# Eight-rotor cargo drone for slung loads

## Who needs it, and why
- Operators who supply hillside orchards, power-line crews and forestry sites that no road reaches.
- A small aircraft workshop builds it for them: 60 a year. Crews of two use it and repair it in the field.

## What it must do
- Carry 80 kg, slung from one point under the middle. The load may spin freely.
- Bear four times that payload at the sling point without a lasting bend.
- Hover with full payload for at least 8 minutes, with a fifth of the charge left.
- Fly at up to 10 m/s with the load.
- Reach a thrust of at least 1.7 times the loaded weight.
- Show the pilot the view ahead and straight down.
- Be visible from the ground at dusk.

## Limits
- Take-off mass: 180 kg at most, everything included.
- Width in flight, over the turning blades: 4.5 m at most.
- Packed in a van with its blades on: 1.0 x 1.2 m of floor, 2.2 m high.
- Packing and unpacking by hand, without tools and with nothing taken off.
- One overlooked fastening must not let the structure give way in the air.
- Landing shock: 3 g on all feet, with batteries aboard and the load already down.
- Outdoor use in rain and dust.

## What it must work with
- The operators' battery packs: 66.6 V, 40 Ah, 13 kg, 316 x 112 x 258 mm, with upright corners rounded to 16 mm. Each gives 600 A, or 1,200 A for 10 seconds, through a two-pole socket on top. How many fly is open.
- Packs are changed by hand, without tools.

## Service
- A damaged rotor drive is swapped on site with hand tools.

# The design

**How much air, and how many packs**

I start with mass. I budget 48 kg for the aircraft without packs. Two packs and the payload bring it to 48 + 26 + 80 = 154 kg. I size at 158 kg, because frames grow. Each rotor then lifts 158 x 9.81 / 8 = 194 N in hover.

Eight discs in one plane set the width. With 42-inch (1,067 mm) propellers and shafts 1,445 mm from the centre, neighbours stand 2 x 1,445 x sin 22.5° = 1,106 mm apart. That leaves 39 mm between tips and a width of 2,890 + 1,067 = 3,957 mm. 48-inch propellers with the same gap need 4,506 mm, just over the limit, and arms 199 mm longer.

Four arms with coaxial pairs would halve the number of arms. With the same propellers they work half the area of air, so ideal power rises by √2 and the hover time drops below 7 minutes. Propellers of 1.84 m would fit the width and win that back. Torque grows with diameter, though, to about 19 N m in hover, and that means a much bigger motor or a gearbox. I stay with eight arms and direct drive.

I estimate 11.1 N m at 2,400 rpm in hover, which is 2.8 kW per rotor. The bought outrunner is rated 12.5 N m and 3 kW, with a 26 N m peak. At 3,450 rpm thrust rises with speed squared to about 400 N, at 23 N m. With 85% efficiency the hover draws 8 x 2.8 kW / 0.85 / 66.6 V, about 395 A. Two packs give 80 Ah x 0.8 / 395 A = 9.7 minutes. One pack, even on the lighter aircraft, gives about 5.5. So there are two places for packs, each with its own 600 A path to a common copper bus. Either path alone carries the hover. The drone is built with one pack in place and a cap on the second inlet; the second pack goes on for full loads.

**Getting four metres into a van**

From its hinge, 215 mm out, to the lamp at its tip, each arm is 1,308 mm long. It cannot hang down, since its axis is only 672 mm above the ground. Swung sideways, the tips would still span 2.65 m. So the arms fold upward, to 82°. The tips then stand about 1,970 mm high, and landing gear and battery cages set the floor area: 877 x 1,042 mm. The blades fold back over the arms.

The arm is a carbon tube, 50 mm outside with a 2 mm wall. At full thrust its moment at the socket's mouth is 400 N x 1.137 m = 455 N m. With a section modulus of 3,480 mm³ that is 131 MPa. An aluminium tube of the same size would add some 3.5 kg over eight arms.

At the hinge, 400 N x 1.23 m less about 40 N m for the arm's own weight leaves 450 N m. A cross pin could hold this, but 0.05 mm of play at 58 mm from the hinge is 1 mm at the motor, and it would hammer. I use a threaded collar on the arm's socket instead. It runs over a lip on the clevis, and both have 7° cones, so tightening wedges the socket down into its cradle with no play. The lip carries 450 / 0.058 = 7.8 kN. Seven turns by hand on an M60 x 2 thread free it, and an O-ring keeps it from shaking loose.

A crew will forget a collar one day. A sprung catch therefore swings two hooks under the socket's knuckle by itself whenever the arm comes down. With 0.15 mm of play at about 24 mm from the hinge, a loose arm rises some 0.35° and stops. The same hooks enter a notch when the arm is up, so one finger tab under the hub serves both ends. Collar, socket, clevis and catch are all 7075, because kilonewtons pass through small sections.

**The hub and what hangs from it**

The eight clevises stand between two 3 mm plates of 7075, 68 mm apart. The arm's moment pulls on the plates with 450 / 0.071 = 6.3 kN. Eight M5 screws of 7 kN in each clevis's top hold about 11 kN by friction. Dowels locate the clevises.

The sling hangs from a bought 500 kg swivel eye with an M12 nut, whose bolt goes through a 40 x 25 x 3 box beam on the lower plate. Wedge-locking washers stop a spinning load from undoing it. At four times payload, 3,140 N in the middle of 392 mm gives 308 N m. Through the bolt holes the modulus is about 1,616 mm³, so the stress is 190 MPa, against 240 for 6061-T6.

Packs on top would sit among the raised arms, and packs below would block the sling. They go in two open cages, one on each side. Straps hold them. Two bent tubes of 22 x 3 mm carry both cages.

The landing gear is two bent hoops of 30 x 2.3 mm tube with cross rails and skids. At 3 g without the load each foot takes 78 x 9.81 x 3 / 4 = 574 N. At the hub clamp's edge, 246 mm inboard, that is 141 N m of bending. The foot also stands 128 mm fore or aft of the clamp, which adds 73 N m of twist if I count no help from the skids that tie the legs. Together they make 120 MPa.

**Rotor, pod and camera**

The shaft runs in two 6002 bearings whose middles are 17 mm apart. In forward flight I expect a tilting moment of up to some 31 N m from the propeller. The propeller's screws clamp a 42 mm shaft flange between hub and rotor cap, so that moment does not rest on a press fit. The bearings see 31 / 0.017 = 1.8 kN each. At that load without pause their catalogue life is only about 200 hours, so I make them a service item, whose interval I must set before release.

Each blade pulls about 4.3 kN at full speed (0.165 kg, centre of mass taken at 0.2 m). It turns on a steel sleeve seated in hub and top plate. The bolt tightens solid on the sleeve, and a wave washer alone sets the friction.

Motor and speed controller sit on clamps at the arm's end and come off together: four M5 screws, four M4, and one plug under the controller. Power leads and a shielded signal cable run inside the tube, with slack for the fold and for drawing out the plug. The camera hangs ahead of the front hoop's level tube on a bought gimbal, which tilts from 20° up to 90° down. Even 10 mm out of balance, the 50 g camera asks 0.005 N m of a 0.05 N m motor.

**Making sixty**

Sixty aircraft mean 480 of most arm pieces. That suits turning and milling from bar and block, not casting dies. The arm clamps' lower halves number 960 and share one section, so they are sawn from an extrusion, as are the catches. Cages and hub walls are laser-cut sheet. Hoops, skids and hangers are bent soft and aged afterwards. The cover is vacuum-formed ASA, and the lamp lenses are moulded.

The tube is bonded and pinned into its socket, and the joint inspected, before the collar slides on from the tip. The hub is closed and stands on its gear before the arms go on in opposite pairs. With the cover off, the hub's walls slide out later to free any hinge pin.

**Check against the brief**

- Payload of 80 kg: on paper, with 3,200 N of thrust for 1,550 N of loaded weight; to be tested. Four times that at the sling: the beam's 190 MPa is below yield and the eye is rated at 6.25 times, but the beam's walls round the bolt and the plate under its ends are to be tested.
- Hover: 9.7 minutes on paper with both packs; to be tested.
- 10 m/s with load: to be tested.
- Thrust: 3,200 N against 1,550 N, a ratio of 2.06 on paper; to be tested.
- Take-off mass: met, 154 kg budgeted and 158 kg with growth, of 180 kg allowed.
- Width in flight: met, 3,957 mm of 4,500 mm.
- Packed size: met, 877 x 1,042 x 1,970 mm in a space of 1,000 x 1,200 x 2,200 mm.
- Packing by hand: met for the folding, since collars and catches need no tool and about 37 N at the motor lifts an arm. Folded blades of neighbouring arms are only some 38 mm apart, so foam holders must go on for the road; they aren't in the model yet.
- Overlooked fastening: by estimate the catch bears the hover's 200 N m. Full thrust puts about 20 kN on its hooks and would mark them, so the catch is replaced after such a flight; to be tested. The sling's single M12 bolt has no second hold, so there the need stays open until a locking pin or a safety lanyard is added.
- Landing at 3 g: met for the bent tubes, against 240 MPa. The hoops see 120 MPa. Each hanger takes half a pack, 191 N at 207 mm from its clamp, which is about 53 MPa. Clamps, screws and welds are to be tested.
- View ahead and down: met, though the front cross rail passes through the picture in between.
- Visibility at dusk: a 1.2 W lamp on each arm; to be tested.
- Rain and dust: the hinges lie open and drain, and grommets and foam close off hub and tubes; to be tested.
- Packs: met at nominal size. They fit the cages, with 1 mm to spare between their rounded corners and the corner posts, and change by hand. How much the operators' packs vary has to be measured before the posts are released.
- Drive swap: met, eight screws and one plug, and four more screws to move the propeller across.

Two compromises remain. The 39 mm between propeller tips depends on stiff arms, so I will watch it at full thrust. It stays open until I have worked out how far neighbouring arms sway towards each other; if that is too much, the tubes must be stiffer. And with a single pack aboard, its 13 kg sits 433 mm off centre. That is 55 N m, which the rotors trim with about 9 N each at most.

design.py (build123d, millimetres) builds the pieces and their assembly, and ends with product, the parts list, where each made piece names the folder of its shop programs. Its other words: bodies: what moves as one, the first standing still; joins: how the copies of a body hold; joints: a tree, each at 0 in the pose drawn; stops: copies that meet at the end of a range; springs: their two ends; cables: drawn only; order: each copy with the way it comes from, and how far; show: about six seconds of the product at work; carries: the load of its use; yearly: how many are made in a year; spec: the ratings, loads, sizes and flows of such a product; drives: what moves each axis; tools: tool points with their payload; balances: it walks, flies, swims or balances. Part 1 of 4:

FILE: design.py
"""Eight-arm cargo multirotor: 2,890 mm wheelbase, 80 kg payload. The nose is at -x."""

import math

from build123d import *


# ---------------------------------------------------------------- layout
ARMS = 8
ARM_ANGLES = [(k + 0.5) * 360 / ARMS for k in range(ARMS)]
ARM_Z = 672
ROTOR_R = 2890 / 2
PIVOT_R = 215
FOLD = 82
TUBE_D, TUBE_WALL = 50, 2
TUBE_FROM, TUBE_TO = 228, 1497
TUBE_LEAD_IN = (0.6, 2)  # deep and long: it spreads the adhesive at the root, and opens the collar's O-ring at the tip
DRAIN_R, DRAIN_D = 1398, 3  # in the tube's underside, where the resting arm hangs lowest and bends least

# ISO metric coarse threads: pitch, and medium clearance hole
PITCH = {3: 0.5, 4: 0.7, 5: 0.8, 6: 1, 8: 1.25, 12: 1.75}
CLEAR = {3: 3.4, 4: 4.5, 5: 5.5, 6: 6.6, 8: 9, 12: 13}
DRILL_POINT = 140

# ---------------------------------------------------------------- arm fold (x along the arm, from the pivot)
CLEVIS_BACK, CLEVIS_FRONT = -53, 50.5
CLEVIS_BOTTOM, CLEVIS_TOP = -32, 36
CLEVIS_HALF, CHEEK_HALF, CHEEK_STEP = 38.5, 33.5, 22
CLEVIS_GAP = 56.2
CLEVIS_CORNER, CLEVIS_BACK_CORNER = 10.5, 6
BRIDGE_UNDER, CRADLE_FROM = 26, 30
# The collar's cone runs onto the lip's, and wedges the socket down into the cradle; it stays clear of the cheeks' ends
COLLAR_X, CONE_D, CONE_ANGLE, LIP_LONG, LIP_TOP = 53, 63.2, 7, 12, -6
CONE_FALL = math.tan(math.radians(CONE_ANGLE))
LIP_RADII = [CONE_D / 2 - (x - COLLAR_X) * CONE_FALL for x in (CLEVIS_FRONT, CLEVIS_FRONT + LIP_LONG)]
CLEVIS_POCKETS, CLEVIS_SLOT, CLEVIS_POCKET_DEPTH = [(-38.5, 2), (-19.5, 2), (19.5, 2)], (26, 16.5), 7  # x and z; height and width
# The fold lies open to the rain, and drains through the catch's slot. A wall with a grommet shuts it off from the hub, and a bung from the tube;
# the leads slide in the bung as the arm rises. The wall's hole passes the arm's plug
BULKHEAD_T, BULKHEAD_CORNER, BULKHEAD_HOLE = 3, 5.5, 30
LOOM_Z, LOOM = 9, [(7, 7.5), (7, -7.5), (4, 0)]  # diameter and y: plus, minus and signal
BUNG_LONG, BUNG_SQUEEZE, BUNG_SLIT = 20, 1, 0.5
CLEVIS_SCREWS = [(x, y) for x in (-35, -16, 17) for y in (-33.5, 33.5)]
INNER_SCREWS, OUTER_SCREWS = CLEVIS_SCREWS[:-2], CLEVIS_SCREWS[-2:]
# Eight screws of 7 kN each hold 11 kN by friction on the upper plate; the root's shear is 6.3 kN at full thrust and 9 kN at 2.5 g
UPPER_SCREWS = CLEVIS_SCREWS + [(-44, -14), (-44, 14)]
CLEVIS_TAP = (5, 14, 18)  # size, thread depth, drilled depth
# Each clevis stands on the lower plate with one dowel in a hole and one in a slot. The upper plate is located likewise, by two opposite clevises only
CLEVIS_DOWELS, CLEVIS_DOWEL, CLEVIS_DOWEL_DEPTH = [(2, y) for _, y in OUTER_SCREWS], (5, 10), 8
DECK_DOWEL, DECK_DOWEL_ARMS, DOWEL_SLOT = (-44, 0), (0, ARMS // 2), (6.5, 5.1)
DOWEL_PRESS, DOWEL_SLIP = 0.02, 0.03
# The nut and its disc springs draw the pin's shoulder against one bush, and the other bush against its cheek:
# 3 kN give 6 N m of friction, which damps the swinging arm. The pin's head floats in a slot that keeps it from turning
PIN_D, PIN_NECK_D, PIN_PLAY, PIN_AF, PIN_HEAD, PIN_SEAT, PIN_FLOAT = 10, 14, 0.06, 16, 4, 2.5, 0.5
PIN_RELIEF, PIN_LONG, PIN_THREAD = 2.65, 89, 8
SPRING_D, SPRING_BORE, SPRING_T, SPRING_FREE, SPRING_FITTED = 16, 8.2, 3 * 0.9, 3.05, 2.8  # three nested DIN 2093 A16
BUSH_D, BUSH_LONG, BUSH_FLANGE, BUSH_FLANGE_D = 14, 7, 1.5, 18
PRESS = 0.04
BARREL_R, KNUCKLE_R, TAIL, TAIL_CORNER = 28, 26, -13.5, 5.2
LEAD_BORE, LEAD_BORE_END = 38, 9  # it opens the tube into the slot, and leaves both sides of the knuckle solid
SOCKET_FLOOR, SOCKET_END, SOCKET_BORE = TUBE_FROM - PIVOT_R, 93, TUBE_D + 0.2
SOCKET_FLATS, SOCKET_SPOT = (CLEVIS_GAP / 2 - BUSH_FLANGE - 0.3, CLEVIS_GAP / 2 - BUSH_FLANGE), 20  # the head's side, the nut's side
PIN_Y = CLEVIS_HALF - PIN_SEAT + PIN_FLOAT
PIN_NECK, PIN_SHANK = PIN_Y - SOCKET_FLATS[0] - BUSH_FLANGE, PIN_Y + CLEVIS_HALF - PIN_RELIEF
SOCKET_SLOT, SOCKET_SLOT_END, SOCKET_SLOT_CORNER, SOCKET_SLOT_FLOOR = 24, 11, 5.5, -20  # the leads bend here, over the pin
DOWEL_D, DOWEL_LONG, SOCKET_DOWEL_X = 4, 8, 45
DOWEL_HOLE = DOWEL_D - DOWEL_PRESS
LOCK_D, LOCK_PITCH, LOCK_FROM, LOCK_TURNS = 60, 2, 68, 7
COLLAR_D, COLLAR_LONG, COLLAR_SHOULDER, COLLAR_RELIEF = 68, 50, 43, 4.15
COLLAR_KNURL = (6, 44)  # from and to: a diamond knurl for the hand, drawn plain
COLLAR_TAIL_BORE, SEAL_CORD, SEAL_GROOVE, SEAL_GROOVE_D, SEAL_AT = 51, 2, 2.65, 53.3, 46.5
BRIDGE_X = (CLEVIS_TOP * math.cos(math.radians(FOLD)) - BARREL_R) / math.sin(math.radians(FOLD))
CRADLE_RISE = CLEVIS_GAP / 2 - BARREL_R

# The stow catch locks the arm at both ends of its swing, and rides on the rim of the socket's knuckle between them.
# Lowered, its two hooks spring under the knuckle's shoulders: the second lock, should the collar be loose or forgotten. It bears the hover's 200 N m
# without a set; the full 450 N m (20 kN) would mark the hooks' roots, at half of what bends them aside.
# Raised against the bridge, they spring into a notch across the knuckle, and bear 230 N at the motor.
# All locking faces are arcs about the catch's pivot, so no load pushes it out. Its tab hangs through a slot in the lower plate, whose two sides are its stops
CATCH_PIVOT, CATCH_PIN, CATCH_HUB_D, CATCH_WIDE, CATCH_RELEASE = (-25, -24), (8, 80), 14, 55.6, 19
CATCH_BORE = CATCH_PIN[0] + DOWEL_SLIP
HOOK_RADII, HOOK_TIP, HOOK_ROOT, HOOK_PLAY = (23, 33), -19, 3.2, 0.15
CATCH_SHANK, CATCH_NAPE, CATCH_FORK_FLOOR = (-39.5, -28.7), (-4, -33), -4  # back and front; the height where the back slopes in, and where the slope ends
NOTCH_FLOOR, NOTCH_ROOM = -15.6, 0.8
HEEL_END, HEEL_UNDER = -42, -21
CATCH_TAB, CATCH_TAB_END, CATCH_TAB_WIDE, CATCH_SLOT_WIDE, CATCH_CORNER = (HEEL_END, -37), -57, 8, 16, 3.2
CATCH_SPRING_AT, CATCH_SPRING_D, CATCH_WIRE, CATCH_COILS, CATCH_SPRING_FREE = (-37, 16), 6, 0.7, 7, 18
SPRING_SEAT_D, PLATE_SEAT, HEEL_SEAT = 6.5, 1, 2
CATCH_SPRING_FITTED = HEEL_UNDER + HEEL_SEAT - CLEVIS_BOTTOM + PLATE_SEAT

# Turned pieces: outside and inside as (radius, place along the axis)
SOCKET_OUT = [(BARREL_R, -KNUCKLE_R), (BARREL_R, LOCK_FROM - 2), (LOCK_D / 2, LOCK_FROM), (LOCK_D / 2, SOCKET_END - 1.5), (LOCK_D / 2 - 1.5, SOCKET_END)]
SOCKET_IN = [(0, -KNUCKLE_R), (0, LEAD_BORE_END), (LEAD_BORE / 2, LEAD_BORE_END), (LEAD_BORE / 2, SOCKET_FLOOR), (SOCKET_BORE / 2, SOCKET_FLOOR),
             (SOCKET_BORE / 2, SOCKET_END - 1), (SOCKET_BORE / 2 + 1, SOCKET_END)]
COLLAR_THREAD_FROM, CONE_END_R = LOCK_FROM - COLLAR_X, CONE_D / 2 - LIP_LONG * CONE_FALL
COLLAR_OUT = [(COLLAR_D / 2 - 0.5, 0), (COLLAR_D / 2, 0.5), (COLLAR_D / 2, COLLAR_LONG - 2), (COLLAR_D / 2 - 2, COLLAR_LONG)]
COLLAR_IN = [(CONE_D / 2 + 0.4, 0), (CONE_D / 2 - 0.5 * CONE_FALL, 0.5), (CONE_END_R, LIP_LONG), (CONE_END_R, COLLAR_THREAD_FROM),
             (LOCK_D / 2, COLLAR_THREAD_FROM), (LOCK_D / 2, COLLAR_SHOULDER), (COLLAR_TAIL_BORE / 2, COLLAR_SHOULDER),
             (COLLAR_TAIL_BORE / 2, COLLAR_LONG - 0.5), (COLLAR_TAIL_BORE / 2 + 0.5, COLLAR_LONG)]
BUSH_OUT = [(BUSH_D / 2 - 0.3, -BUSH_LONG), ((BUSH_D + PRESS) / 2, 0.8 - BUSH_LONG), ((BUSH_D + PRESS) / 2, 0), (BUSH_FLANGE_D / 2, 0),
            (BUSH_FLANGE_D / 2, BUSH_FLANGE)]
BUSH_IN = [(PIN_D / 2, -BUSH_LONG), (PIN_D / 2, BUSH_FLANGE - 0.4), (PIN_D / 2 + 0.4, BUSH_FLANGE)]
PIN_OUT = [((PIN_NECK_D - PIN_PLAY) / 2, 0), ((PIN_NECK_D - PIN_PLAY) / 2, PIN_NECK - 0.3), (PIN_NECK_D / 2 - 0.3, PIN_NECK), ((PIN_D - PIN_PLAY) / 2, PIN_NECK),
           ((PIN_D - PIN_PLAY) / 2, PIN_SHANK - 0.8), (PIN_D / 2 - 0.8, PIN_SHANK), (PIN_THREAD / 2, PIN_SHANK),
           (PIN_THREAD / 2, PIN_LONG - 1), (PIN_THREAD / 2 - 1, PIN_LONG)]
PIN_RELIEF_D = 6.2

# ---------------------------------------------------------------- pod (z from the tube's axis)
CLAMP_HALF, CLAMP_SCREW_Y, CLAMP_SPLIT = 35.5, 30.5, 0.5
CAP_EAR, CAP_R, CAP_BLEND, CAP_PAD, CAP_PAD_HALF, CAP_SPOT = 9, 29, 3.2, 32, 12, 10.5
MOUNT_LONG, MOUNT_SCREW_X, MOUNT_TOP, MOUNT_DISC_D, MOUNT_DISC = 78, 30, 33, 100, 6
# The motor stands on a pilot and has four screws of its own, metal to metal. Those of the clamps take 3 N m only, some 35 MPa round the tube
PILOT_D, PILOT_PLAY, PILOT_HIGH, PILOT_RECESS, MOTOR_SCREW_R, MOTOR_SCREW_ANGLE = 70, 0.06, 2, 2.5, 44, 70
MOUNT_CORNER, MOUNT_WAIST, MOUNT_WAIST_LONG, MOUNT_WINDOW, MOUNT_DOWEL_X = 7, 29, 42, 44, 29.5
MOUNT_VENT_D, MOUNT_VENTS = 12, [(-11, 0, 18.5), (11, 0, 18.5)]  # air in to the motor, and rain out
POCKET_CORNER = 5.5
SADDLE_R, SADDLE_LONG, SADDLE_SCREW_X, SADDLE_TOP = 1304, 58, 21, 40
CLAMP_TAP, SADDLE_WINDOW = (5, 14, 18), (36, 44)
CASE_BACK, CASE_FRONT, CASE_HALF, CASE_CORNER = -61, 79, 31, 8
CASE_BOTTOM, CASE_CEILING, CASE_WALL, CASE_PLAY = 28, 47, 3, 0.1
CASE_BOSS, CASE_BOSS_LONG, CASE_SCREW_X, CASE_SCREW_Z = 8, 60, 22, 34
CASE_STEPS = [(CASE_BACK, 58), (-5, 55), (22, 52)]  # where the fins, the plate and the ribs begin, and how high each is
FIN_ROOT, FIN_GAP, FIN_PITCH, FIN_GAPS = 49, 5, 8, 7
RIB_FIRST, RIB_PITCH, RIB_GAPS = 27, 9, 5
LEAD_NOTCH, PLUG_NOTCH, PLUG_NOTCH_TOP = 22, 30, 46  # the motor's notch for its leads, and the case's, which passes their plug
ESC_SIZE, ESC_X, PHASE_PLUG = (96, 44, 18), -9, 28
ESC_FRONT, ESC_UNDER, PHASE_Z = ESC_X + ESC_SIZE[0] / 2, CASE_CEILING - ESC_SIZE[2], CASE_CEILING - ESC_SIZE[2] / 2
# The arm's loom ends in one plug under the controller. It sits in a grommet that lines the tube's slot, and lifts out on the leads' slack
POD_PLUG, POD_PLUG_LONG, SLACK_WAVES, SLACK_HIGH = 24, 14, 10, 14
TUBE_SLOT, GROMMET_COLLAR, GROMMET_WALL, GROMMET_GRIP, GROMMET_SQUEEZE = (31, 24), 2, 2, 0.2, 0.6
LAMP_SPIGOT, LAMP_FLANGE, LAMP_BORE, LAMP_SCREW = 12, 4, 32, 6
LAMP_BOARD_D, BOARD_T = 40, 1.6
LAMP_OUT = [(TUBE_D / 2 - TUBE_WALL - 0.8, -LAMP_SPIGOT), (TUBE_D / 2 - TUBE_WALL - 0.1, 1.5 - LAMP_SPIGOT), (TUBE_D / 2 - TUBE_WALL - 0.1, 0),
            (TUBE_D / 2, 0), (TUBE_D / 2, LAMP_FLANGE - 0.5), (TUBE_D / 2 - 0.5, LAMP_FLANGE)]
LAMP_IN = [(LAMP_BORE / 2, -LAMP_SPIGOT), (LAMP_BORE / 2, LAMP_FLANGE - BOARD_T), (LAMP_BOARD_D / 2 + 0.15, LAMP_FLANGE - BOARD_T),
           (LAMP_BOARD_D / 2 + 0.15, LAMP_FLANGE)]
LENS_D, LENS_RIM, LENS_DOME_D, LENS_LONG, LENS_CROWN, LENS_TAB = 56, 10, 42, 26, 11, (40, 20, 14)
LENS_WALL, LENS_DRAFT, LENS_PLAY = 2.5, 1, 0.4

# ---------------------------------------------------------------- motor: 36 slots, 42 poles
BELL_D, BELL_BOTTOM, BELL_SEAM, BELL_TOP, BELL_SKIN = 120, 44, 70, 75, 2.5
RING_BORE, MAGNETS, MAGNET = 116, 42, (2, 6.6)
STATOR_D, STATOR_BORE, STATOR_YOKE, STATOR_Z, STATOR_HIGH, SLOTS, COIL_END = 111, 72, 80, 46.5, 18, 36, 3.5
BEARING_BORE, BEARING_D, BEARING_WIDE, BEARING_RACE = 15, 32, 9, 20.4  # 6002-2RS C3
# The lower bearing locates the shaft. The upper one floats in its seat, and a wave spring under its outer ring preloads both.
BEARING_Z, BEARING_SEAT, FLOATING_SEAT, JOURNAL = (38, 55), BEARING_D - 0.02, BEARING_D + 0.01, BEARING_BORE + 0.01  # N7, H7 and k5
BEARING_SPRING, BEARING_SPRING_FREE = (31.5, 27, 1), 2.5  # outside, bore, fitted height
SPRING_FLOOR = BEARING_Z[1] - BEARING_SPRING[2]
BASE_FLANGE, BASE_TOP, BASE_SHOULDER_D, BASE_WEB_BORE = 41, 64, 76, 28
BASE_WINDOWS, BASE_WINDOW_R, BASE_WINDOW_WIDE, BASE_WINDOW_ARC, BASE_NOTCH_R = 6, 26, 13, 24, 39
BASE_OUT = [(MOUNT_DISC_D / 2 - 0.5, MOUNT_TOP), (MOUNT_DISC_D / 2, MOUNT_TOP + 0.5), (MOUNT_DISC_D / 2, BASE_FLANGE - 0.5),
            (MOUNT_DISC_D / 2 - 0.5, BASE_FLANGE), (BASE_SHOULDER_D / 2, BASE_FLANGE), (BASE_SHOULDER_D / 2, STATOR_Z),
            (STATOR_BORE / 2 - 0.03, STATOR_Z), (STATOR_BORE / 2 - 0.03, BASE_TOP - 1), (STATOR_BORE / 2 - 0.6, BASE_TOP)]
RECESS_TOP = MOUNT_TOP + PILOT_RECESS
BASE_IN = [(PILOT_D / 2 + 0.5, MOUNT_TOP), (PILOT_D / 2, MOUNT_TOP + 0.5), (PILOT_D / 2, RECESS_TOP),
           (BEARING_D / 2 + 0.6, RECESS_TOP), (BEARING_SEAT / 2, RECESS_TOP + 1), (BEARING_SEAT / 2, BEARING_Z[0] + BEARING_WIDE),
           (BASE_WEB_BORE / 2, BEARING_Z[0] + BEARING_WIDE), (BASE_WEB_BORE / 2, SPRING_FLOOR), (FLOATING_SEAT / 2, SPRING_FLOOR),
           (FLOATING_SEAT / 2, BASE_TOP - 1), (BEARING_D / 2 + 0.6, BASE_TOP)]
SHAFT_SEAT, SHAFT_HEAD_D, SHAFT_HEAD, SHAFT_END = 18, 22, 2.5, 34
SHAFT_FLANGE_D, SHAFT_FLANGE, SHAFT_ROOT = 42, 3, 0.5  # the propeller's screws clamp it to the cap, which the press fit only centres
PROP_SEAT = BELL_TOP + SHAFT_FLANGE
CLIP_T, CLIP_GROOVE, CLIP_GROOVE_D, CLIP_D = 1, 1.1, 14.3, 19.5  # DIN 471 15
SHAFT_OUT = [(BEARING_BORE / 2 - 0.6, SHAFT_END), (JOURNAL / 2, SHAFT_END + 1), (JOURNAL / 2, BEARING_Z[1] + BEARING_WIDE),
             (SHAFT_SEAT / 2 - 0.3, BEARING_Z[1] + BEARING_WIDE), ((SHAFT_SEAT + PRESS) / 2, BEARING_Z[1] + BEARING_WIDE + 1),
             ((SHAFT_SEAT + PRESS) / 2, BELL_TOP), (SHAFT_FLANGE_D / 2, BELL_TOP), (SHAFT_FLANGE_D / 2, PROP_SEAT - 0.5), (SHAFT_FLANGE_D / 2 - 0.5, PROP_SEAT),
             (SHAFT_HEAD_D / 2 - 0.03, PROP_SEAT), (SHAFT_HEAD_D / 2 - 0.03, PROP_SEAT + SHAFT_HEAD - 0.5), (SHAFT_HEAD_D / 2 - 0.5, PROP_SEAT + SHAFT_HEAD)]
BELL_SPIGOT, BELL_RIM_BORE, BELL_HUB_D = 65, 110, 44
VENTS, VENT_WIDE, VENT_TOP = 24, 8, BELL_TOP - BELL_SKIN
RING_PINS, RING_PIN = 3, (2, 5)  # the bonded ring is cross-pinned to the cap, between vents
BELL_OUT = [(RING_BORE / 2 - 0.5, BELL_SPIGOT), (RING_BORE / 2 - 0.03, BELL_SPIGOT + 0.5), (RING_BORE / 2 - 0.03, BELL_SEAM), (BELL_D / 2, BELL_SEAM),
            (BELL_D / 2, BELL_TOP - 0.8), (BELL_D / 2 - 0.8, BELL_TOP)]
BELL_IN = [(SHAFT_SEAT / 2, BELL_SPIGOT), (SHAFT_SEAT / 2, BELL_TOP - 0.5), (SHAFT_SEAT / 2 + 0.5, BELL_TOP)]

# ---------------------------------------------------------------- propeller, 42 inch, folded over its arm for transport
# The shafts stand 1,106 apart, so all eight discs run in one plane with 39 between their tips.
PROP_D, PROP_CIRCLE, PROP_SCREWS = 1067, 31, 4  # propeller seat: 4 x M5 on PCD 31
BLADE_PIVOT, BLADE_ROOT_D, BLADE_ROOT_T = 45, 35, 12
WASHER_D, WASHER_T, SLEEVE_D, SLEEVE_PLAY, SLEEVE_BORE, SLEEVE_SEAT = 32, 1, 12, 0.06, 8.2, 2.5
WAVE_WASHER, WAVE_GAP = (24, 13, 0.5), 0.7  # DIN 137 M12, which sets the blade's friction
HUB_WIDE, HUB_BASE, HUB_TOWER_LONG, HUB_RECESS, HUB_BORE, TOP_PLATE_T = 36, 9, 54, 3, 18, 4
BLADE_SCREW_HOLE, SUNK_HEAD_D, SUNK_BY = 8.4, 17.9, 0.2  # ISO 10642 M8, clear of the motor's bell
BLADE_STACK = BLADE_ROOT_T + 2 * WASHER_T
HUB_GAP = BLADE_STACK + WAVE_GAP
SLEEVE_LONG = SLEEVE_SEAT + HUB_GAP + TOP_PLATE_T  # it is seated in hub and plate, and the nut tightens on its end
# span from the pivot, chord, thickness, pitch angle
BLADE_ROWS = [(12, 28, 9, 0), (30, 32, 9.5, 4), (58, 50, 10, 17), (96, 77, 10, 23), (140, 88, 9, 20), (208, 82, 7.5, 14), (295, 68, 6, 11),
              (380, 53, 4.5, 8), (450, 38, 3.2, 7), ((PROP_D / 2 - BLADE_PIVOT), 18, 2, 6)]

# ---------------------------------------------------------------- hub
PLATE_T = 3
LOWER_Z, UPPER_Z = ARM_Z + CLEVIS_BOTTOM - PLATE_T, ARM_Z + CLEVIS_TOP
FLOOR_Z, DECK_Z = LOWER_Z + PLATE_T, UPPER_Z + PLATE_T
LOWER_FLAT, LOWER_CORNER, UPPER_FLAT = 247, 30, 240
NOTCH_R, NOTCH_HALF, NOTCH_CORNER = 184, 28.6, 10.5
WINDOW_R, WINDOW_SIZE, WINDOW_CORNER = 130, (46, 80), 10  # four, through which a hand reaches the arms' plugs; the plate roofs the bus
RAIN_STRIP = (330, 314, 7)  # outside, bore and free height: a foam dam on the deck, which the canopy's troughs and shelves press to 5
POST_D, POST_TAP, POST_RADII = 10, (4, 12, 15), (110, 205)
DIAGONALS = (45, 135, 225, 315)
WALL_T, WALL_BEND, WALL_HALF, WALL_HIGH, WALL_FOOT, WALL_FOOT_HALF = 2, 2, 59, 64, 24, 44
FOOT_NUTS = [(-14, -34), (-14, 34)]  # outside the leg hoops: a wall slides out to free the hinge pins behind it; an inlet wall takes its leads and their lugs along
WALL_NUT_Y, WALL_NUT_UP, CLINCH_HOLE = 52, 32, 5.4
# Each pack has one two-pole inlet. The corners on its plus side are cut off, in wall, socket and plugs alike
INLET, INLET_KEY, INLET_PLAY, INLET_FLANGE, INLET_SCREW_Y = (32, 80), 8, 0.2, (40, 108, 3), 48
INLET_OUT, INLET_IN, INLET_WALL, INLET_MOUTH, INLET_BARREL = 10, 14, 4, 14, 20
PLUG_LONG, LEAD_Y = 16, 24
BEAM_LONG, BEAM_WIDE, BEAM_HIGH, BEAM_WALL, BEAM_SCREW_X, BEAM_ACCESS = 420, 40, 25, 3, 196, 10
CRUSH_D, CRUSH_PLAY, CRUSH_LONG = 18, 0.2, BEAM_HIGH - BEAM_WALL  # the cargo bolt tightens on a sleeve in the beam
CARGO_WASHER, EYE_WASHER = (25.4, 13, 3.4), (19.5, 13, 2)
SWIVEL_OUT, EYE_RING, EYE_DROP = [(13, -19), (13, -15), (10, -15), (10, -6)], (19, 6), 38
# The insulator stands BUS_RIM proud of the copper at every edge, and the posts and their washers clamp the stack
BUS_FLAT, BUS_CORNER, BUS_T, BUS_Z, BUS_HOLE, BUS_RIM = 85, 89, 1.5, 674, 60, 5
BUS_POST_R, BUS_POST_D, BUS_POST_ROOM, BUS_SPIGOT, BUS_WASHER_T = 66, 16, 12, (11.6, 1.3), 3
BUS_POST_HIGH = BUS_Z - FLOOR_Z
# Each main lead is crimped on the bench. Its lug is screwed from above onto a terminal that is soldered into its bus plate, through a plugged hole in the deck.
# 12 N m give 8 kN, which is 40 MPa under the flat washer; the conical washer keeps that force over 0.4 of travel
LUG_X, LUG_Y, LUG_ROOM, LUG_PALM, LUG_BARREL_D, LUG_BARREL_UP, LUG_LONG = 15, 54, 23, (24, 4), 17.5, 9, 38
TERMINAL_D, TERMINAL_HIGH, TERMINAL_SPIGOT, TERMINAL_HOLE, TERMINAL_THREAD = 22, 9, (12, 5), 12.2, 8
LUG_WASHER, LUG_SPRING_FREE, LUG_SPRING_FITTED, LUG_ACCESS = (18, 8.4, 2), 2.6, 2.2, 20  # the conical washer has the flat one's sizes: DIN 6796 M8
TERMINAL_OUT = [(TERMINAL_SPIGOT[0] / 2 - 0.5, -TERMINAL_SPIGOT[1]), (TERMINAL_SPIGOT[0] / 2, 0.5 - TERMINAL_SPIGOT[1]), (TERMINAL_SPIGOT[0] / 2, 0),
                (TERMINAL_D / 2, 0), (TERMINAL_D / 2, TERMINAL_HIGH - 0.4), (TERMINAL_D / 2 - 0.4, TERMINAL_HIGH)]
OUTLET_LONG, OUTLET_MOUTH, BUS_PLUG_LONG, ARM_PLUG = 18, 10, 20, 23
FEED_Y, FUSE_X, FUSE_HOLDER = (-8, 8), 154, (28, 12, 16)  # two fused feeds for the avionics
AVIONICS_X = 20
BOARD_SIZE, BOARD_CORNER, BOARD_SCREWS, BOARD_POST = (104, 84), 4, (94, 74), 7
FEED_PEG_X, FEED_PEG_D = 47.3, 3  # the peg of each Micro-Fit inlet
SIGNAL_PLUGS, CONTROLLER_PLUGS, RADIO_PLUG = (30, 10, -10, -30), (-18, -9, 9, 18), -23
TRAY_SIZE, TRAY_T, TRAY_SCREWS, TRAY_POST, TRAY_SLOT = (140, 108), 2, (126, 94), 25, (-38, 0, 50, 10)
TRAY_WAIST = (56, 86)  # long and across: it leaves the way to the lug screws free
SPACER_D = 7
TRAY_Z, BOARD_Z = DECK_Z + TRAY_POST, DECK_Z + BOARD_POST
CONTROLLER_X, RADIO_X, RECEIVER_X, PAD_T = 28, 79, -38, 3
# The antennas hang below the metal hub and lean in two planes at right angles
ANTENNAS, ANTENNA_STUD, ANTENNA_KNEE, ANTENNA_LEAN, ANTENNA_LONG = [(0, 140, 90), (125, 32, 0)], (8, 10), 14, 45, 85
MAST_X, MAST_D, MAST_BORE, MAST_FLAT = 199, 6, 6.1, (0.5, 8)  # the flat keeps the compass's heading
MAST_FOOT_D, MAST_FOOT, MAST_SOCKET, MAST_TAP, MAST_GRUB_UP = 14, 37, 24, (6, 8.5, 10), 17
PUCK_Z, PUCK_D, PUCK_HIGH, SEAT_HIGH = 852, 72, 15, 16
MAST_Z = DECK_Z + MAST_FOOT - MAST_SOCKET
MAST_LONG = PUCK_Z - 2 - MAST_Z
SEAT_OUT = [(5.5, 0), (6, 0.5), (6, 7), (14, SEAT_HIGH - 2), (14, SEAT_HIGH)]
CAMERA_X, CAMERA_DROP, CAMERA_HOLE = -252, 28, (-140, 30, 14)  # ahead of the front leg hoop
GIMBAL_PLATE, GIMBAL_PLATE_X, GIMBAL_SCREWS = (32, 58, 3.5), 6, [(13, -22), (13, 22)]

# ---------------------------------------------------------------- canopy
SKIRT_Z, SKIRT_FLAT, DRAFT, SHELL = 643, 250, 3, 2
SHELF_Z, SHELF_RIM_Z, SHELF_SCREW_Y = 718, 706, 203
SHOULDER_Z, SHOULDER_RISE = 733, 4
RIDGE, RIDGE_INSET, CANOPY_EDGE = (88, 46, 803), (0, 0.3, 1.05), 7
# facets that start at the ridge's end, each by two more of its points
FRONT_SLOPE = [(88, -46, 803), (-76, 114, 752)]
REAR_SLOPE = [(88, -46, 803), (245, 67, 735)]
REAR_FACET = [(245, 67, 735), (126, 221, 724)]
FLANK = [(-76, 114, 752), (20, 150, 718)]
HAUNCH = [(40, 100, 758), (126, 221, 722)]
TROUGH_ENDS = (165, 112, 112, 105)  # how far in each arm's trough runs, from the tail to the nose
TROUGH_MOUTH, TROUGH_TAPER, TROUGH_DRAFT = (255, 36), 4, 12
CANOPY_NOTCH = [(NOTCH_R, 29.5), (243, 34.4), (290, 34.4)]
SKIRT_SLOT, SKIRT_SLOT_HIGH, SLOTTED_FACES = 12, 53, (135, 225)
SCREWED_FACES, OPEN_FACES = (0, 45, 135, 180, 225, 315), (90, 270)
MAST_HOLE, LEAD_HOLE_X, LEAD_HOLE_D = 7, 215, 10
CANOPY_SCREW_HOLE, KEY_HOLE_D = 5.5, 5  # the key for the mast's set screw goes in at the tail

# ---------------------------------------------------------------- landing gear
SEAT_X = (PIVOT_R + CLEVIS_SCREWS[-1][0]) * math.cos(math.radians(ARM_ANGLES[0]))  # the gear hangs on the clevises' outer screws
SEAT_Y = (PIVOT_R + CLEVIS_SCREWS[-1][0]) * math.sin(math.radians(ARM_ANGLES[0]))
SEAT_HOLES = (2 * CLEVIS_SCREWS[-1][1] * math.sin(math.radians(ARM_ANGLES[0])), 2 * CLEVIS_SCREWS[-1][1] * math.cos(math.radians(ARM_ANGLES[0])))
GEAR_X, GEAR_Y = 422, 373
HOOP_D, HOOP_WALL, HOOP_BEND, HOOP_Z, HOOP_SHOULDER, KNEE_Z, HOOP_END_Z = 30, 2.3, 75, 614, 250, 246, 135
RAIL_D, RAIL_WALL, RAIL_Z, COPE_PLAY = 22, 2, 213, 0.2
RAIL_VENT_D = 3  # behind each end of the rail, which breathes through the legs while it is welded and stoved
SKID_D, SKID_WALL, SKID_BEND, SKID_TOP, SKID_ARCH_Z, SKID_RISE, SKID_BOLT_Z = 25, 2, 80, 200, 71, 27, 172
WRAP_T, WRAP_END_X = 4, 172
LEG_SOCKET = (38, 76)
LEG_WING, LEG_SCREW_X, LEG_CORNER, LEG_SEAT, LEG_BORE = (56, 24), 22, 5.5, 5, 9.5
LEG_TAP, LEG_CAP_EAR, LEG_CAP_R = (5, 13, 17), 8, 19
HANGER_D, HANGER_WALL, HANGER_BEND, HANGER_TAIL, HANGER_Z = 22, 3, 66, 50, 620
# The clamp is screwed down solid under the clevis; its cap has screws of its own
HANGER_CLAMP, HANGER_SCREW_Y, HANGER_CAP, HANGER_CAP_EAR, HANGER_CAP_R = (74, 38), 17.5, (47, 24), 8, 15

# ---------------------------------------------------------------- battery cages (y outward from the inner side, z up from the rim)
CAGE_AT, CAGE_LEAN = (394, 260), 10
CAGE_LONG, CAGE_WIDE, CAGE_HIGH, CAGE_T, CAGE_RAIL, CAGE_CORNER = 336, 128, 108, 3, 20, 8
OUTER_WINDOWS = [(-103, 90), (0, 76), (103, 90)]  # middle, length
INNER_WINDOWS = [(-124, 48), (0, 154), (124, 48)]
FLOOR_WINDOWS, FLOOR_WINDOW_WIDE = [(-102, 82), (0, 82), (102, 82)], 82
CAGE_FLOOR_Z, CAGE_TABS, CAGE_TAB, TAB_PLAY = 6, (-120, -48, 48, 120), 20, 0.3
CORNER_POST, SIDE_SCREWS_Z, END_SCREWS_Z, CAGE_BOLTS_Z = 10, (8, 100), (17, 91), (28, 80)
POST_BEVEL, POST_BEVEL_ANGLE = 6, 30  # the posts' inner corners lead the pack in
CORNER_X, CORNER_Y = CAGE_LONG / 2 - CAGE_T - CORNER_POST / 2, CAGE_WIDE / 2 - CAGE_T - CORNER_POST / 2
PACK, PACK_CORNER, PACK_EDGE, PACK_FOOT, PACK_LID = (316, 112, 258), 16, 10, 6, 32
PACK_Z, PACK_HANDLE, PACK_HANDLE_Y = CAGE_FLOOR_Z + CAGE_T, (210, 12), 26
PACK_SCREW_X, PACK_SCREW_DROP, PACK_SCREW_WELL, PACK_SCREW_HEAD = 114, 20, (11, 4), (7.6, 2.2)
PACK_SOCKET = Pos(43, -30, PACK[2]) * Rot(0, 0, 90)
STRAP_WIDE, STRAP_T, CROSS_STRAP_X = 25, 1.5, -12

UP = (Align.CENTER, Align.CENTER, Align.MIN)
DOWN = (Align.CENTER, Align.CENTER, Align.MAX)
SIDES = (Rot(-90, 0, 0), Rot(90, 0, 0))  # z toward +y, then toward -y
ALONG_X = Plane((0, 0, 0), x_dir=(0, 1, 0), z_dir=(0, 0, -1))  # for the half section of a piece that is turned about x


# ================================================================ features
def polar(radius, angle, across=0.0):
    c, s = math.cos(math.radians(angle)), math.sin(math.radians(angle))
    return radius * c - across * s, radius * s + across * c


def corners(length, width, x=0.0):
    return [(x + i * length / 2, j * width / 2) for i in (-1, 1) for j in (-1, 1)]


def half_section(outside, inside=None, plane=Plane.XZ):
    """Half the section of a turned piece, to revolve."""
    points = outside + (inside or [(0, outside[0][1]), (0, outside[-1][1])])[::-1]
    with BuildSketch(plane) as section:
        with BuildLine():
            Polyline(*points, close=True)
        make_face()
    return section.sketch


def bore(d, depth):
    Cylinder(d / 2, depth, align=DOWN, mode=Mode.SUBTRACT)


def tapped(size, thread, drilled):
    """A blind tapped hole, down from each location."""
    core = (size - PITCH[size]) / 2
    point = core / math.tan(math.radians(DRILL_POINT / 2))
    hole = Solid.revolve(Face(Wire.make_polygon([(0, 0, 0), (size / 2, 0, 0), (size / 2, 0, -thread), (core, 0, -thread), (core, 0, -drilled), (0, 0, -drilled - point)])), 360, Axis.Z)
    add(hole, mode=Mode.SUBTRACT)


def groove(inner_d, outer_d, start, width):
    """A ring of metal that a grooving tool takes away."""
    return Solid.make_cylinder(outer_d / 2, width, Plane.XY.offset(start)) - Solid.make_cylinder(inner_d / 2, width, Plane.XY.offset(start))


def bent_path(points, radius):
    """The centre line of a tube through the corner points, with one radius at every bend."""
    points = [Vector(p) for p in points]
    edges, here = [], points[0]
    for before, corner, after in zip(points, points[1:], points[2:]):
        a, b = (corner - before).normalized(), (after - corner).normalized()
        reach = radius * math.tan(math.radians(a.get_angle(b)) / 2)
        edges += [Edge.make_line(here, corner - a * reach), Edge.make_tangent_arc(corner - a * reach, a, corner + b * reach)]
        here = corner + b * reach
    return Wire(edges + [Edge.make_line(here, points[-1])])


def tube_section(path, d, wall):
    with BuildSketch(Plane(path @ 0, z_dir=path % 0)) as section:
        Circle(d / 2)
        Circle(d / 2 - wall, mode=Mode.SUBTRACT)
    return section.sketch


def make_spacer(d, hole, long):
    with BuildPart() as spacer:
        Cylinder(d / 2, long, align=UP)
        Cylinder(hole / 2, long, align=UP, mode=Mode.SUBTRACT)
    return spacer.part


# ================================================================ arm fold
CLEVIS_FACES = (Pos(0, 0, CLEVIS_TOP), Pos(0, 0, CLEVIS_BOTTOM) * Rot(180, 0, 0))
BULKHEAD = Pos(CLEVIS_BACK, 0, LOOM_Z) * Rot(0, 90, 0)


def clevis_plan(front=CLEVIS_FRONT):
    step = CHEEK_STEP + CLEVIS_HALF - CHEEK_HALF
    side = [(CLEVIS_BACK, CLEVIS_HALF), (CHEEK_STEP, CLEVIS_HALF), (step, CHEEK_HALF), (front, CHEEK_HALF)]
    with BuildSketch() as plan:
        Polygon(*[(x, -y) for x, y in side], *side[::-1], align=None)
        fillet([v for v in plan.vertices() if abs(v.X - step) < 0.01], CLEVIS_CORNER)
        fillet(plan.vertices().group_by(Axis.X)[0], CLEVIS_BACK_CORNER)
    return plan.sketch


def clevis_well():
    with BuildSketch() as well:
        with Locations((BRIDGE_X, 0)):
            RectangleRounded(CRADLE_FROM - BRIDGE_X, CLEVIS_GAP, CLEVIS_CORNER, align=(Align.MIN, Align.CENTER))
    return well.sketch


def catch_room():
    with BuildSketch() as room:
        Rectangle(-CLEVIS_BACK - BULKHEAD_T, CLEVIS_GAP, align=(Align.MAX, Align.CENTER))
        fillet(room.vertices().group_by(Axis.X)[0], BULKHEAD_CORNER)
    return room.sketch


def make_clevis():
    with BuildPart() as clevis:
        with BuildSketch(Plane.XY.offset(CLEVIS_BOTTOM)):
            add(clevis_plan())
            add(clevis_well(), mode=Mode.SUBTRACT)
        extrude(amount=CLEVIS_TOP - CLEVIS_BOTTOM)
        # the conical lip that the collar runs over
        with BuildPart():
            with Locations(Pos(CLEVIS_FRONT, 0, 0) * Rot(0, 90, 0)):
                Cone(*LIP_RADII, LIP_LONG, align=UP)
            split(bisect_by=Plane.XY.offset(LIP_TOP), keep=Keep.BOTTOM)
        # the cradle, open upward
        with BuildSketch(Plane.YZ):
            with Locations((0, CRADLE_RISE)):
                Circle(CLEVIS_GAP / 2)
                Rectangle(CLEVIS_GAP, CLEVIS_TOP, align=(Align.CENTER, Align.MIN))
        extrude(amount=CLEVIS_FRONT + LIP_LONG, mode=Mode.SUBTRACT)
        # the bridge's face leans as the raised arm does, and stops it
        with BuildSketch(Plane.XY.offset(CLEVIS_TOP)):
            add(clevis_well())
        along, up = polar(-1, FOLD)
        extrude(amount=(BRIDGE_UNDER - CLEVIS_TOP) / up, dir=(along, 0, up), mode=Mode.SUBTRACT)
        # the leads and the stow catch lie under the bridge, in front of the wall
        with BuildSketch(Plane.XY.offset(CLEVIS_BOTTOM)):
            add(catch_room())
        extrude(amount=BRIDGE_UNDER - CLEVIS_BOTTOM, mode=Mode.SUBTRACT)
        with Locations(BULKHEAD):
            Cylinder(BULKHEAD_HOLE / 2, BULKHEAD_T, align=UP, mode=Mode.SUBTRACT)
        with BuildSketch(Plane.XZ):
            Circle(PIN_D / 2)
            with Locations(CATCH_PIVOT):
                Circle((CATCH_PIN[0] - DOWEL_PRESS) / 2)
        extrude(amount=CLEVIS_HALF, both=True, mode=Mode.SUBTRACT)
        for side in (-1, 1):
            with BuildSketch(Plane.XZ.offset(side * CLEVIS_HALF)):
                with Locations(*CLEVIS_POCKETS):
                    SlotOverall(*CLEVIS_SLOT, rotation=90)
            extrude(amount=-side * CLEVIS_POCKET_DEPTH, mode=Mode.SUBTRACT)
        with BuildSketch(Plane.XZ.offset(-CLEVIS_HALF)):
            SlotOverall(*CLEVIS_SLOT, rotation=90)
        extrude(amount=PIN_SEAT, mode=Mode.SUBTRACT)
        with Locations(Pos(0, CLEVIS_HALF, 0) * SIDES[0]):
            bore(PIN_NECK_D, CLEVIS_HALF)
        for face, screws, dowels in zip(CLEVIS_FACES, (UPPER_SCREWS, CLEVIS_SCREWS), ([DECK_DOWEL], CLEVIS_DOWELS)):
            with Locations(face):
                with Locations(*screws):
                    tapped(*CLEVIS_TAP)
                with Locations(*dowels):
                    bore(CLEVIS_DOWEL[0] - DOWEL_PRESS, CLEVIS_DOWEL_DEPTH)
    return clevis.part


def hook_band(inner, outer, start, end):
    """Between two arcs about the catch's pivot, above it, from x = start to end."""
    with BuildSketch() as band:
        with Locations(CATCH_PIVOT):
            Circle(outer)
            Circle(inner, mode=Mode.SUBTRACT)
        with Locations((start, CATCH_PIVOT[1])):
            Rectangle(end - start, 2 * outer, align=Align.MIN, mode=Mode.INTERSECT)
    return band.sketch


def knuckle_relief():
    """Seen along the pivot: what is cut from the socket's tail to leave the rim, and the shoulder that the catch stands under."""
    with BuildSketch() as under:
        with Locations(CATCH_PIVOT):
            Circle(HOOK_RADII[1] + HOOK_PLAY)
        with Locations((TAIL, 0)):
            Rectangle(TUBE_D, 2 * BARREL_R + 4, align=(Align.MAX, Align.CENTER), mode=Mode.INTERSECT)
        fillet(under.vertices().group_by(Axis.X)[-1].sort_by(Axis.Y)[-1], TAIL_CORNER)
    with BuildSketch() as relief:
        Rectangle(TUBE_D, BARREL_R + 2, align=(Align.MAX, Align.MIN))
        Circle(KNUCKLE_R, mode=Mode.SUBTRACT)
        add(under.sketch)
    return relief.sketch


def knuckle_notch():
    """Seen along the pivot: the room for the hooks of the catch when the arm is up."""
    with BuildSketch() as notch:
        add(hook_band(HOOK_RADII[0] - HOOK_PLAY, HOOK_RADII[1] + NOTCH_ROOM, CATCH_SHANK[0], NOTCH_FLOOR))
        fillet(notch.vertices().group_by(Axis.X)[-1], CATCH_CORNER)
    return notch.sketch.rotate(Axis.Z, -FOLD)


def make_arm_socket():
    with BuildPart() as socket:
        revolve(half_section(SOCKET_OUT, SOCKET_IN, ALONG_X), Axis.X)
        for side, flat in zip(SIDES, SOCKET_FLATS):
            with Locations(side * Pos(0, 0, BARREL_R + 1)):
                bore(SOCKET_SPOT, BARREL_R + 1 - flat)
                bore(BUSH_D, BARREL_R)
        with BuildSketch(Plane.XY.offset(SOCKET_SLOT_FLOOR)):
            with Locations((-BARREL_R, 0)):
                RectangleRounded(2 * (SOCKET_SLOT_END + BARREL_R), SOCKET_SLOT, SOCKET_SLOT_CORNER)
        extrude(amount=2 * BARREL_R, mode=Mode.SUBTRACT)
        with BuildSketch(Plane.XZ):
            add(knuckle_relief())
            add(knuckle_notch())
        extrude(amount=BARREL_R + 1, both=True, mode=Mode.SUBTRACT)
        with Locations((SOCKET_DOWEL_X, 0, BARREL_R + 1)):
            bore(DOWEL_HOLE, DOWEL_LONG)
    return socket.part


def catch_section():
    """Seen along the pivot, at rest: hub, shank, hook and tab."""
    (back, front), (nape_z, crown), (tab_back, tab_front) = CATCH_SHANK, CATCH_NAPE, CATCH_TAB
    under, top = (CATCH_PIVOT[1] + math.sqrt(r**2 - (x - CATCH_PIVOT[0]) ** 2) for r, x in zip(HOOK_RADII, (front, crown)))
    with BuildSketch() as section:
        Polygon((HEEL_END, HEEL_UNDER), (front, HEEL_UNDER), (front, under), (crown, top), (back, nape_z), align=None)
        add(hook_band(*HOOK_RADII, crown, HOOK_TIP))
        with Locations(CATCH_PIVOT):
            Circle(CATCH_HUB_D / 2)
        with Locations((tab_back, CATCH_TAB_END)):
            Rectangle(tab_front - tab_back, HEEL_UNDER - CATCH_TAB_END, align=Align.MIN)
        fillet([v for v in section.vertices() if abs(v.X - front) < 0.01], HOOK_ROOT)
        fillet(section.vertices().group_by(Axis.Y)[0], 2)
    return section.sketch


def make_stow_catch():
    with BuildPart() as catch:
        with BuildSketch(Plane.XZ):
            add(catch_section())
            with Locations(CATCH_PIVOT):
                Circle(CATCH_BORE / 2, mode=Mode.SUBTRACT)
        extrude(amount=CATCH_WIDE / 2, both=True)
        with BuildSketch(Plane.YZ.offset(HEEL_END)):
            with Locations(*[(side * (CATCH_TAB_WIDE + CATCH_WIDE) / 2, HEEL_UNDER) for side in (-1, 1)]):
                RectangleRounded(CATCH_WIDE, -CATCH_TAB_END, CATCH_CORNER, align=(Align.CENTER, Align.MAX))
        extrude(amount=CATCH_TAB[1] - HEEL_END, mode=Mode.SUBTRACT)
        # the leads pass between the two hooks
        with BuildSketch(Plane.YZ.offset(HEEL_END)):
            with Locations((0, CATCH_FORK_FLOOR)):
                RectangleRounded(SOCKET_SLOT, SOCKET_SLOT, SOCKET_SLOT_CORNER, align=(Align.CENTER, Align.MIN))
        extrude(amount=-HEEL_END, mode=Mode.SUBTRACT)
        with Locations((*CATCH_SPRING_AT, HEEL_UNDER + HEEL_SEAT)):
            bore(SPRING_SEAT_D, HEEL_SEAT)
    return catch.part


def make_arm_bung():
    """As cut, a little larger than the tube's bore; x is up, and the slit lets it onto the leads."""
    radius = TUBE_D / 2 - TUBE_WALL + BUNG_SQUEEZE
    with BuildPart() as bung:
        with BuildSketch():
            Circle(radius)
            for d, y in LOOM:
                with Locations((LOOM_Z, y)):
                    Circle(d / 2, mode=Mode.SUBTRACT)
            with Locations((LOOM_Z, LOOM[1][1])):
                Rectangle(BUNG_SLIT, 2 * radius, align=(Align.CENTER, Align.MIN), mode=Mode.SUBTRACT)
        extrude(amount=BUNG_LONG)
    return bung.part


def make_catch_spring():
    return make_spacer(CATCH_SPRING_D, CATCH_SPRING_D - 2 * CATCH_WIRE, CATCH_SPRING_FITTED)


def make_lock_collar():
    with BuildPart() as collar:
        revolve(half_section(COLLAR_OUT, COLLAR_IN), Axis.Z)
        add(groove(LOCK_D - 1, LOCK_D + 0.6, COLLAR_SHOULDER - COLLAR_RELIEF, COLLAR_RELIEF), mode=Mode.SUBTRACT)
        add(groove(TUBE_D, SEAL_GROOVE_D, SEAL_AT - SEAL_GROOVE / 2, SEAL_GROOVE), mode=Mode.SUBTRACT)
    return collar.part


def make_hinge_bush():
    with BuildPart() as bush:
        revolve(half_section(BUSH_OUT, BUSH_IN), Axis.Z)
    return bush.part


def make_hinge_pin():
    with BuildPart() as pin:
        revolve(half_section(PIN_OUT), Axis.Z)
        with BuildSketch():
            RegularPolygon(PIN_AF / 2, 6, major_radius=False)
        extrude(amount=-PIN_HEAD)
        add(groove(PIN_RELIEF_D, PIN_D, PIN_SHANK, PIN_RELIEF), mode=Mode.SUBTRACT)
    return pin.part


def make_disc_spring(d, hole, thick, fitted):
    """As its screw or nut holds it: squeezed to the fitted height."""
    with BuildPart() as spring:
        revolve(half_section([(d / 2, 0), (d / 2, thick)], [(hole / 2, fitted - thick), (hole / 2, fitted)]), Axis.Z)
    return spring.part

def make_arm_tube():
    deep, long = TUBE_LEAD_IN
    outside = [(TUBE_D / 2 - deep, TUBE_FROM), (TUBE_D / 2, TUBE_FROM + long), (TUBE_D / 2, TUBE_TO - long), (TUBE_D / 2 - deep, TUBE_TO)]
    with BuildPart() as tube:
        revolve(half_section(outside, [(TUBE_D / 2 - TUBE_WALL, x) for x in (TUBE_FROM, TUBE_TO)], ALONG_X), Axis.X)
        with Locations((DRAIN_R, 0, 0)):
            bore(DRAIN_D, TUBE_D)
        with BuildSketch():
            with Locations((SADDLE_R, 0)):
                SlotOverall(*TUBE_SLOT)
            with Locations((PIVOT_R + SOCKET_DOWEL_X, 0), (ROTOR_R + MOUNT_DOWEL_X, 0)):
                Circle(DOWEL_D / 2 + 0.05)
        extrude(amount=TUBE_D, mode=Mode.SUBTRACT)
        with Locations((TUBE_TO - LAMP_SCREW, 0, 0)):
            Cylinder(CLEAR[3] / 2, 2 * TUBE_D, rotation=(90, 0, 0), mode=Mode.SUBTRACT)
    return tube.part


# ================================================================ pod
def cap_section(tube_d, outer_r, half, ear, pad=None):
    """The lower half of a tube clamp, seen along the tube."""
    with BuildSketch() as section:
        Circle(outer_r)
        Rectangle(2 * half, 2 * (ear + CLAMP_SPLIT))
        fillet([v for v in section.vertices() if v.Y < -ear and abs(v.X) < outer_r], CAP_BLEND)
        if pad:
            Polygon((-CAP_PAD_HALF, -pad), (CAP_PAD_HALF, -pad), (CAP_PAD_HALF + 10, 14 - pad), (-CAP_PAD_HALF - 10, 14 - pad), align=None)
        Circle(tube_d / 2, mode=Mode.SUBTRACT)
        with Locations((0, -CLAMP_SPLIT)):
            Rectangle(2 * half, half, align=(Align.CENTER, Align.MIN), mode=Mode.SUBTRACT)
    return section.sketch


def make_cap(section, long, screws, ear):
    with BuildPart() as cap:
        with BuildSketch(Plane.YZ):
            add(section)
        extrude(amount=long / 2, both=True)
        with Locations(*screws):
            bore(CLEAR[5], CAP_PAD)
            with Locations((0, 0, -CLAMP_SPLIT - ear)):
                bore(CAP_SPOT, CAP_PAD)
    return cap.part


MOUNT_SCREWS = corners(2 * MOUNT_SCREW_X, 2 * CLAMP_SCREW_Y)
SADDLE_SCREWS = corners(2 * SADDLE_SCREW_X, 2 * CLAMP_SCREW_Y)
MOTOR_SCREWS = corners(*polar(2 * MOTOR_SCREW_R, MOTOR_SCREW_ANGLE))


def pod_cap_section():
    return cap_section(TUBE_D, CAP_R, CLAMP_HALF, CAP_EAR, CAP_PAD)


def make_motor_cap():
    return make_cap(pod_cap_section(), MOUNT_LONG, MOUNT_SCREWS, CAP_EAR)


def make_saddle_cap():
    return make_cap(pod_cap_section(), SADDLE_LONG, SADDLE_SCREWS, CAP_EAR)


def mount_plan():
    with BuildSketch() as plan:
        RectangleRounded(MOUNT_LONG, 2 * CLAMP_HALF, MOUNT_CORNER)
        with Locations((0, MOUNT_WAIST + 15), (0, -MOUNT_WAIST - 15)):
            RectangleRounded(MOUNT_WAIST_LONG, 30, CLEVIS_CORNER, mode=Mode.SUBTRACT)
    return plan.sketch


def make_motor_mount():
    with BuildPart() as mount:
        with BuildSketch(Plane.XY.offset(CLAMP_SPLIT)):
            add(mount_plan())
        extrude(amount=MOUNT_TOP - CLAMP_SPLIT)
        with Locations((0, 0, MOUNT_TOP)):
            Cylinder(MOUNT_DISC_D / 2, MOUNT_DISC, align=DOWN)
            Cylinder((PILOT_D - PILOT_PLAY) / 2, PILOT_HIGH, align=UP)
        chamfer(mount.edges().sort_by(Axis.Z)[-1], 0.3)
        Cylinder(TUBE_D / 2, MOUNT_DISC_D, rotation=(0, 90, 0), mode=Mode.SUBTRACT)
        with BuildSketch():
            RectangleRounded(MOUNT_WINDOW, MOUNT_WINDOW, POCKET_CORNER)
            with Locations(*MOTOR_SCREWS):
                Circle(CLEAR[5] / 2)
            with Locations((MOUNT_DOWEL_X, 0)):
                Circle(DOWEL_HOLE / 2)
        extrude(amount=MOUNT_TOP + PILOT_HIGH, mode=Mode.SUBTRACT)
        with Locations(Pos(0, 0, CLAMP_SPLIT) * Rot(180, 0, 0)), Locations(*MOUNT_SCREWS):
            tapped(*CLAMP_TAP)
        with Locations(*MOUNT_VENTS):
            Cylinder(MOUNT_VENT_D / 2, MOUNT_DISC_D, rotation=(90, 0, 0), mode=Mode.SUBTRACT)
    return mount.part


def make_controller_saddle():
    with BuildPart() as saddle:
        with BuildSketch(Plane.YZ):
            with Locations((0, CLAMP_SPLIT)):
                Rectangle(2 * CLAMP_HALF, SADDLE_TOP - CLAMP_SPLIT, align=(Align.CENTER, Align.MIN))
            Circle(TUBE_D / 2, mode=Mode.SUBTRACT)
            with Locations((0, CASE_BOTTOM)):
                Rectangle(2 * CASE_HALF + CASE_PLAY, SADDLE_TOP, align=(Align.CENTER, Align.MIN), mode=Mode.SUBTRACT)
        extrude(amount=SADDLE_LONG / 2, both=True)
        with BuildSketch():
            RectangleRounded(*SADDLE_WINDOW, POCKET_CORNER)
        extrude(amount=CASE_BOTTOM, mode=Mode.SUBTRACT)
        with Locations(Pos(0, 0, CLAMP_SPLIT) * Rot(180, 0, 0)), Locations(*SADDLE_SCREWS):
            tapped(*CLAMP_TAP)
        with Locations((-CASE_SCREW_X, 0, CASE_SCREW_Z), (CASE_SCREW_X, 0, CASE_SCREW_Z)):
            Cylinder(CLEAR[4] / 2, 2 * CLAMP_HALF, rotation=(90, 0, 0), mode=Mode.SUBTRACT)
    return saddle.part


def case_plan():
    with BuildSketch() as plan:
        with Locations(((CASE_BACK + CASE_FRONT) / 2, 0)):
            RectangleRounded(CASE_FRONT - CASE_BACK, 2 * CASE_HALF, CASE_CORNER)
    return plan.sketch


def case_pocket():
    wide, narrow = CASE_HALF - CASE_WALL, CASE_HALF - CASE_BOSS
    side = [(CASE_BACK + CASE_WALL, wide), (-CASE_BOSS_LONG / 2 - 8, wide), (-CASE_BOSS_LONG / 2, narrow), (CASE_BOSS_LONG / 2, narrow),
            (CASE_BOSS_LONG / 2 + 8, wide), (CASE_FRONT - CASE_WALL, wide)]
    with BuildSketch() as pocket:
        Polygon(*[(x, -y) for x, y in side], *side[::-1], align=None)
        fillet(pocket.vertices(), POCKET_CORNER)
    return pocket.sketch


FIN_PLACES = [(k - (FIN_GAPS - 1) / 2) * FIN_PITCH for k in range(FIN_GAPS)]
RIB_PLACES = [RIB_FIRST + k * RIB_PITCH for k in range(RIB_GAPS)]


def make_controller_case():
    with BuildPart() as case:
        with BuildSketch(Plane.XY.offset(CASE_BOTTOM)):
            add(case_plan())
        extrude(amount=CASE_STEPS[0][1] - CASE_BOTTOM)
        with Locations(*[(x, 0, z) for x, z in CASE_STEPS[1:]]):
            Box(CASE_FRONT - CASE_BACK, 2 * CASE_HALF, 10, align=(Align.MIN, Align.CENTER, Align.MIN), mode=Mode.SUBTRACT)
        with BuildSketch(Plane.XY.offset(FIN_ROOT)):
            with Locations(*[(CASE_BACK, y) for y in FIN_PLACES]):
                SlotCenterToCenter(2 * (CASE_STEPS[1][0] - CASE_BACK), FIN_GAP)
            with Locations(*[(x, 0) for x in RIB_PLACES]):
                Rectangle(FIN_GAP, 3 * CASE_HALF)
        extrude(amount=10, mode=Mode.SUBTRACT)
        with BuildSketch(Plane.XY.offset(CASE_BOTTOM)):
            add(case_pocket())
        extrude(amount=CASE_CEILING - CASE_BOTTOM, mode=Mode.SUBTRACT)
        with Locations((CASE_FRONT, 0, PLUG_NOTCH_TOP)):
            Box(4 * CASE_WALL, PLUG_NOTCH, PLUG_NOTCH_TOP, align=DOWN, mode=Mode.SUBTRACT)
        with Locations((-CASE_SCREW_X, 0, CASE_SCREW_Z), (CASE_SCREW_X, 0, CASE_SCREW_Z)):
            Cylinder(2, 2 * CASE_HALF, rotation=(90, 0, 0), mode=Mode.SUBTRACT)
    return case.part


def make_speed_controller():
    with BuildPart() as controller:
        with BuildSketch():
            RectangleRounded(*ESC_SIZE[:2], 5)
        extrude(amount=ESC_SIZE[2] / 2, both=True)
        with BuildSketch(Plane.YZ.offset(ESC_SIZE[0] / 2)):
            add(keyed_mouth(PHASE_PLUG))
        extrude(amount=-OUTLET_MOUTH, mode=Mode.SUBTRACT)
        with BuildSketch(Plane((-ESC_X, 0, -ESC_SIZE[2] / 2))):
            add(keyed_mouth(POD_PLUG))
        extrude(amount=OUTLET_MOUTH, mode=Mode.SUBTRACT)
    return controller.part


def make_pod_plug():
    """Its shoulder is z = 0, and its body is a little tight in the grommet."""
    with BuildPart() as plug:
        with BuildSketch():
            SlotOverall(*[size - 2 * (GROMMET_WALL - GROMMET_GRIP) for size in TUBE_SLOT])
        extrude(amount=-POD_PLUG_LONG)
        chamfer(plug.edges().group_by(Axis.Z)[0], 1)
        extrude(keyed_mouth(POD_PLUG), OUTLET_MOUTH - 0.5)
    return plug.part


def make_slot_grommet():
    """As moulded: a little tight in the slot, and a little taller than the room under the controller."""
    with BuildPart() as grommet:
        for grow, under in ((GROMMET_COLLAR, TUBE_D / 2), (GROMMET_GRIP, TUBE_D / 2 - TUBE_WALL - 1.5)):
            with BuildSketch():
                SlotOverall(*[size + 2 * grow for size in TUBE_SLOT])
                SlotOverall(*[size - 2 * GROMMET_WALL for size in TUBE_SLOT], mode=Mode.SUBTRACT)
            extrude(amount=ESC_UNDER + GROMMET_SQUEEZE)
            Cylinder(under, 2 * TUBE_D, rotation=(0, 90, 0), mode=Mode.SUBTRACT)
    return grommet.part


def make_lamp_holder():
    with BuildPart() as holder:
        revolve(half_section(LAMP_OUT, LAMP_IN), Axis.Z)
        with Locations((0, 0, -LAMP_SCREW)):
            Cylinder(1.5, TUBE_D, rotation=(90, 0, 0), mode=Mode.SUBTRACT)
    return holder.part


def make_lamp_board():
    with BuildPart() as board:
        Cylinder(LAMP_BOARD_D / 2, BOARD_T, align=UP)
    return board.part


def lens_dome(inset):
    with BuildPart() as dome:
        with BuildSketch():
            Circle(LENS_DOME_D / 2 - inset)
        extrude(amount=LENS_LONG - inset, taper=LENS_DRAFT)
        fillet(dome.edges().sort_by(Axis.Z)[-1], LENS_CROWN - inset)
    return dome.part
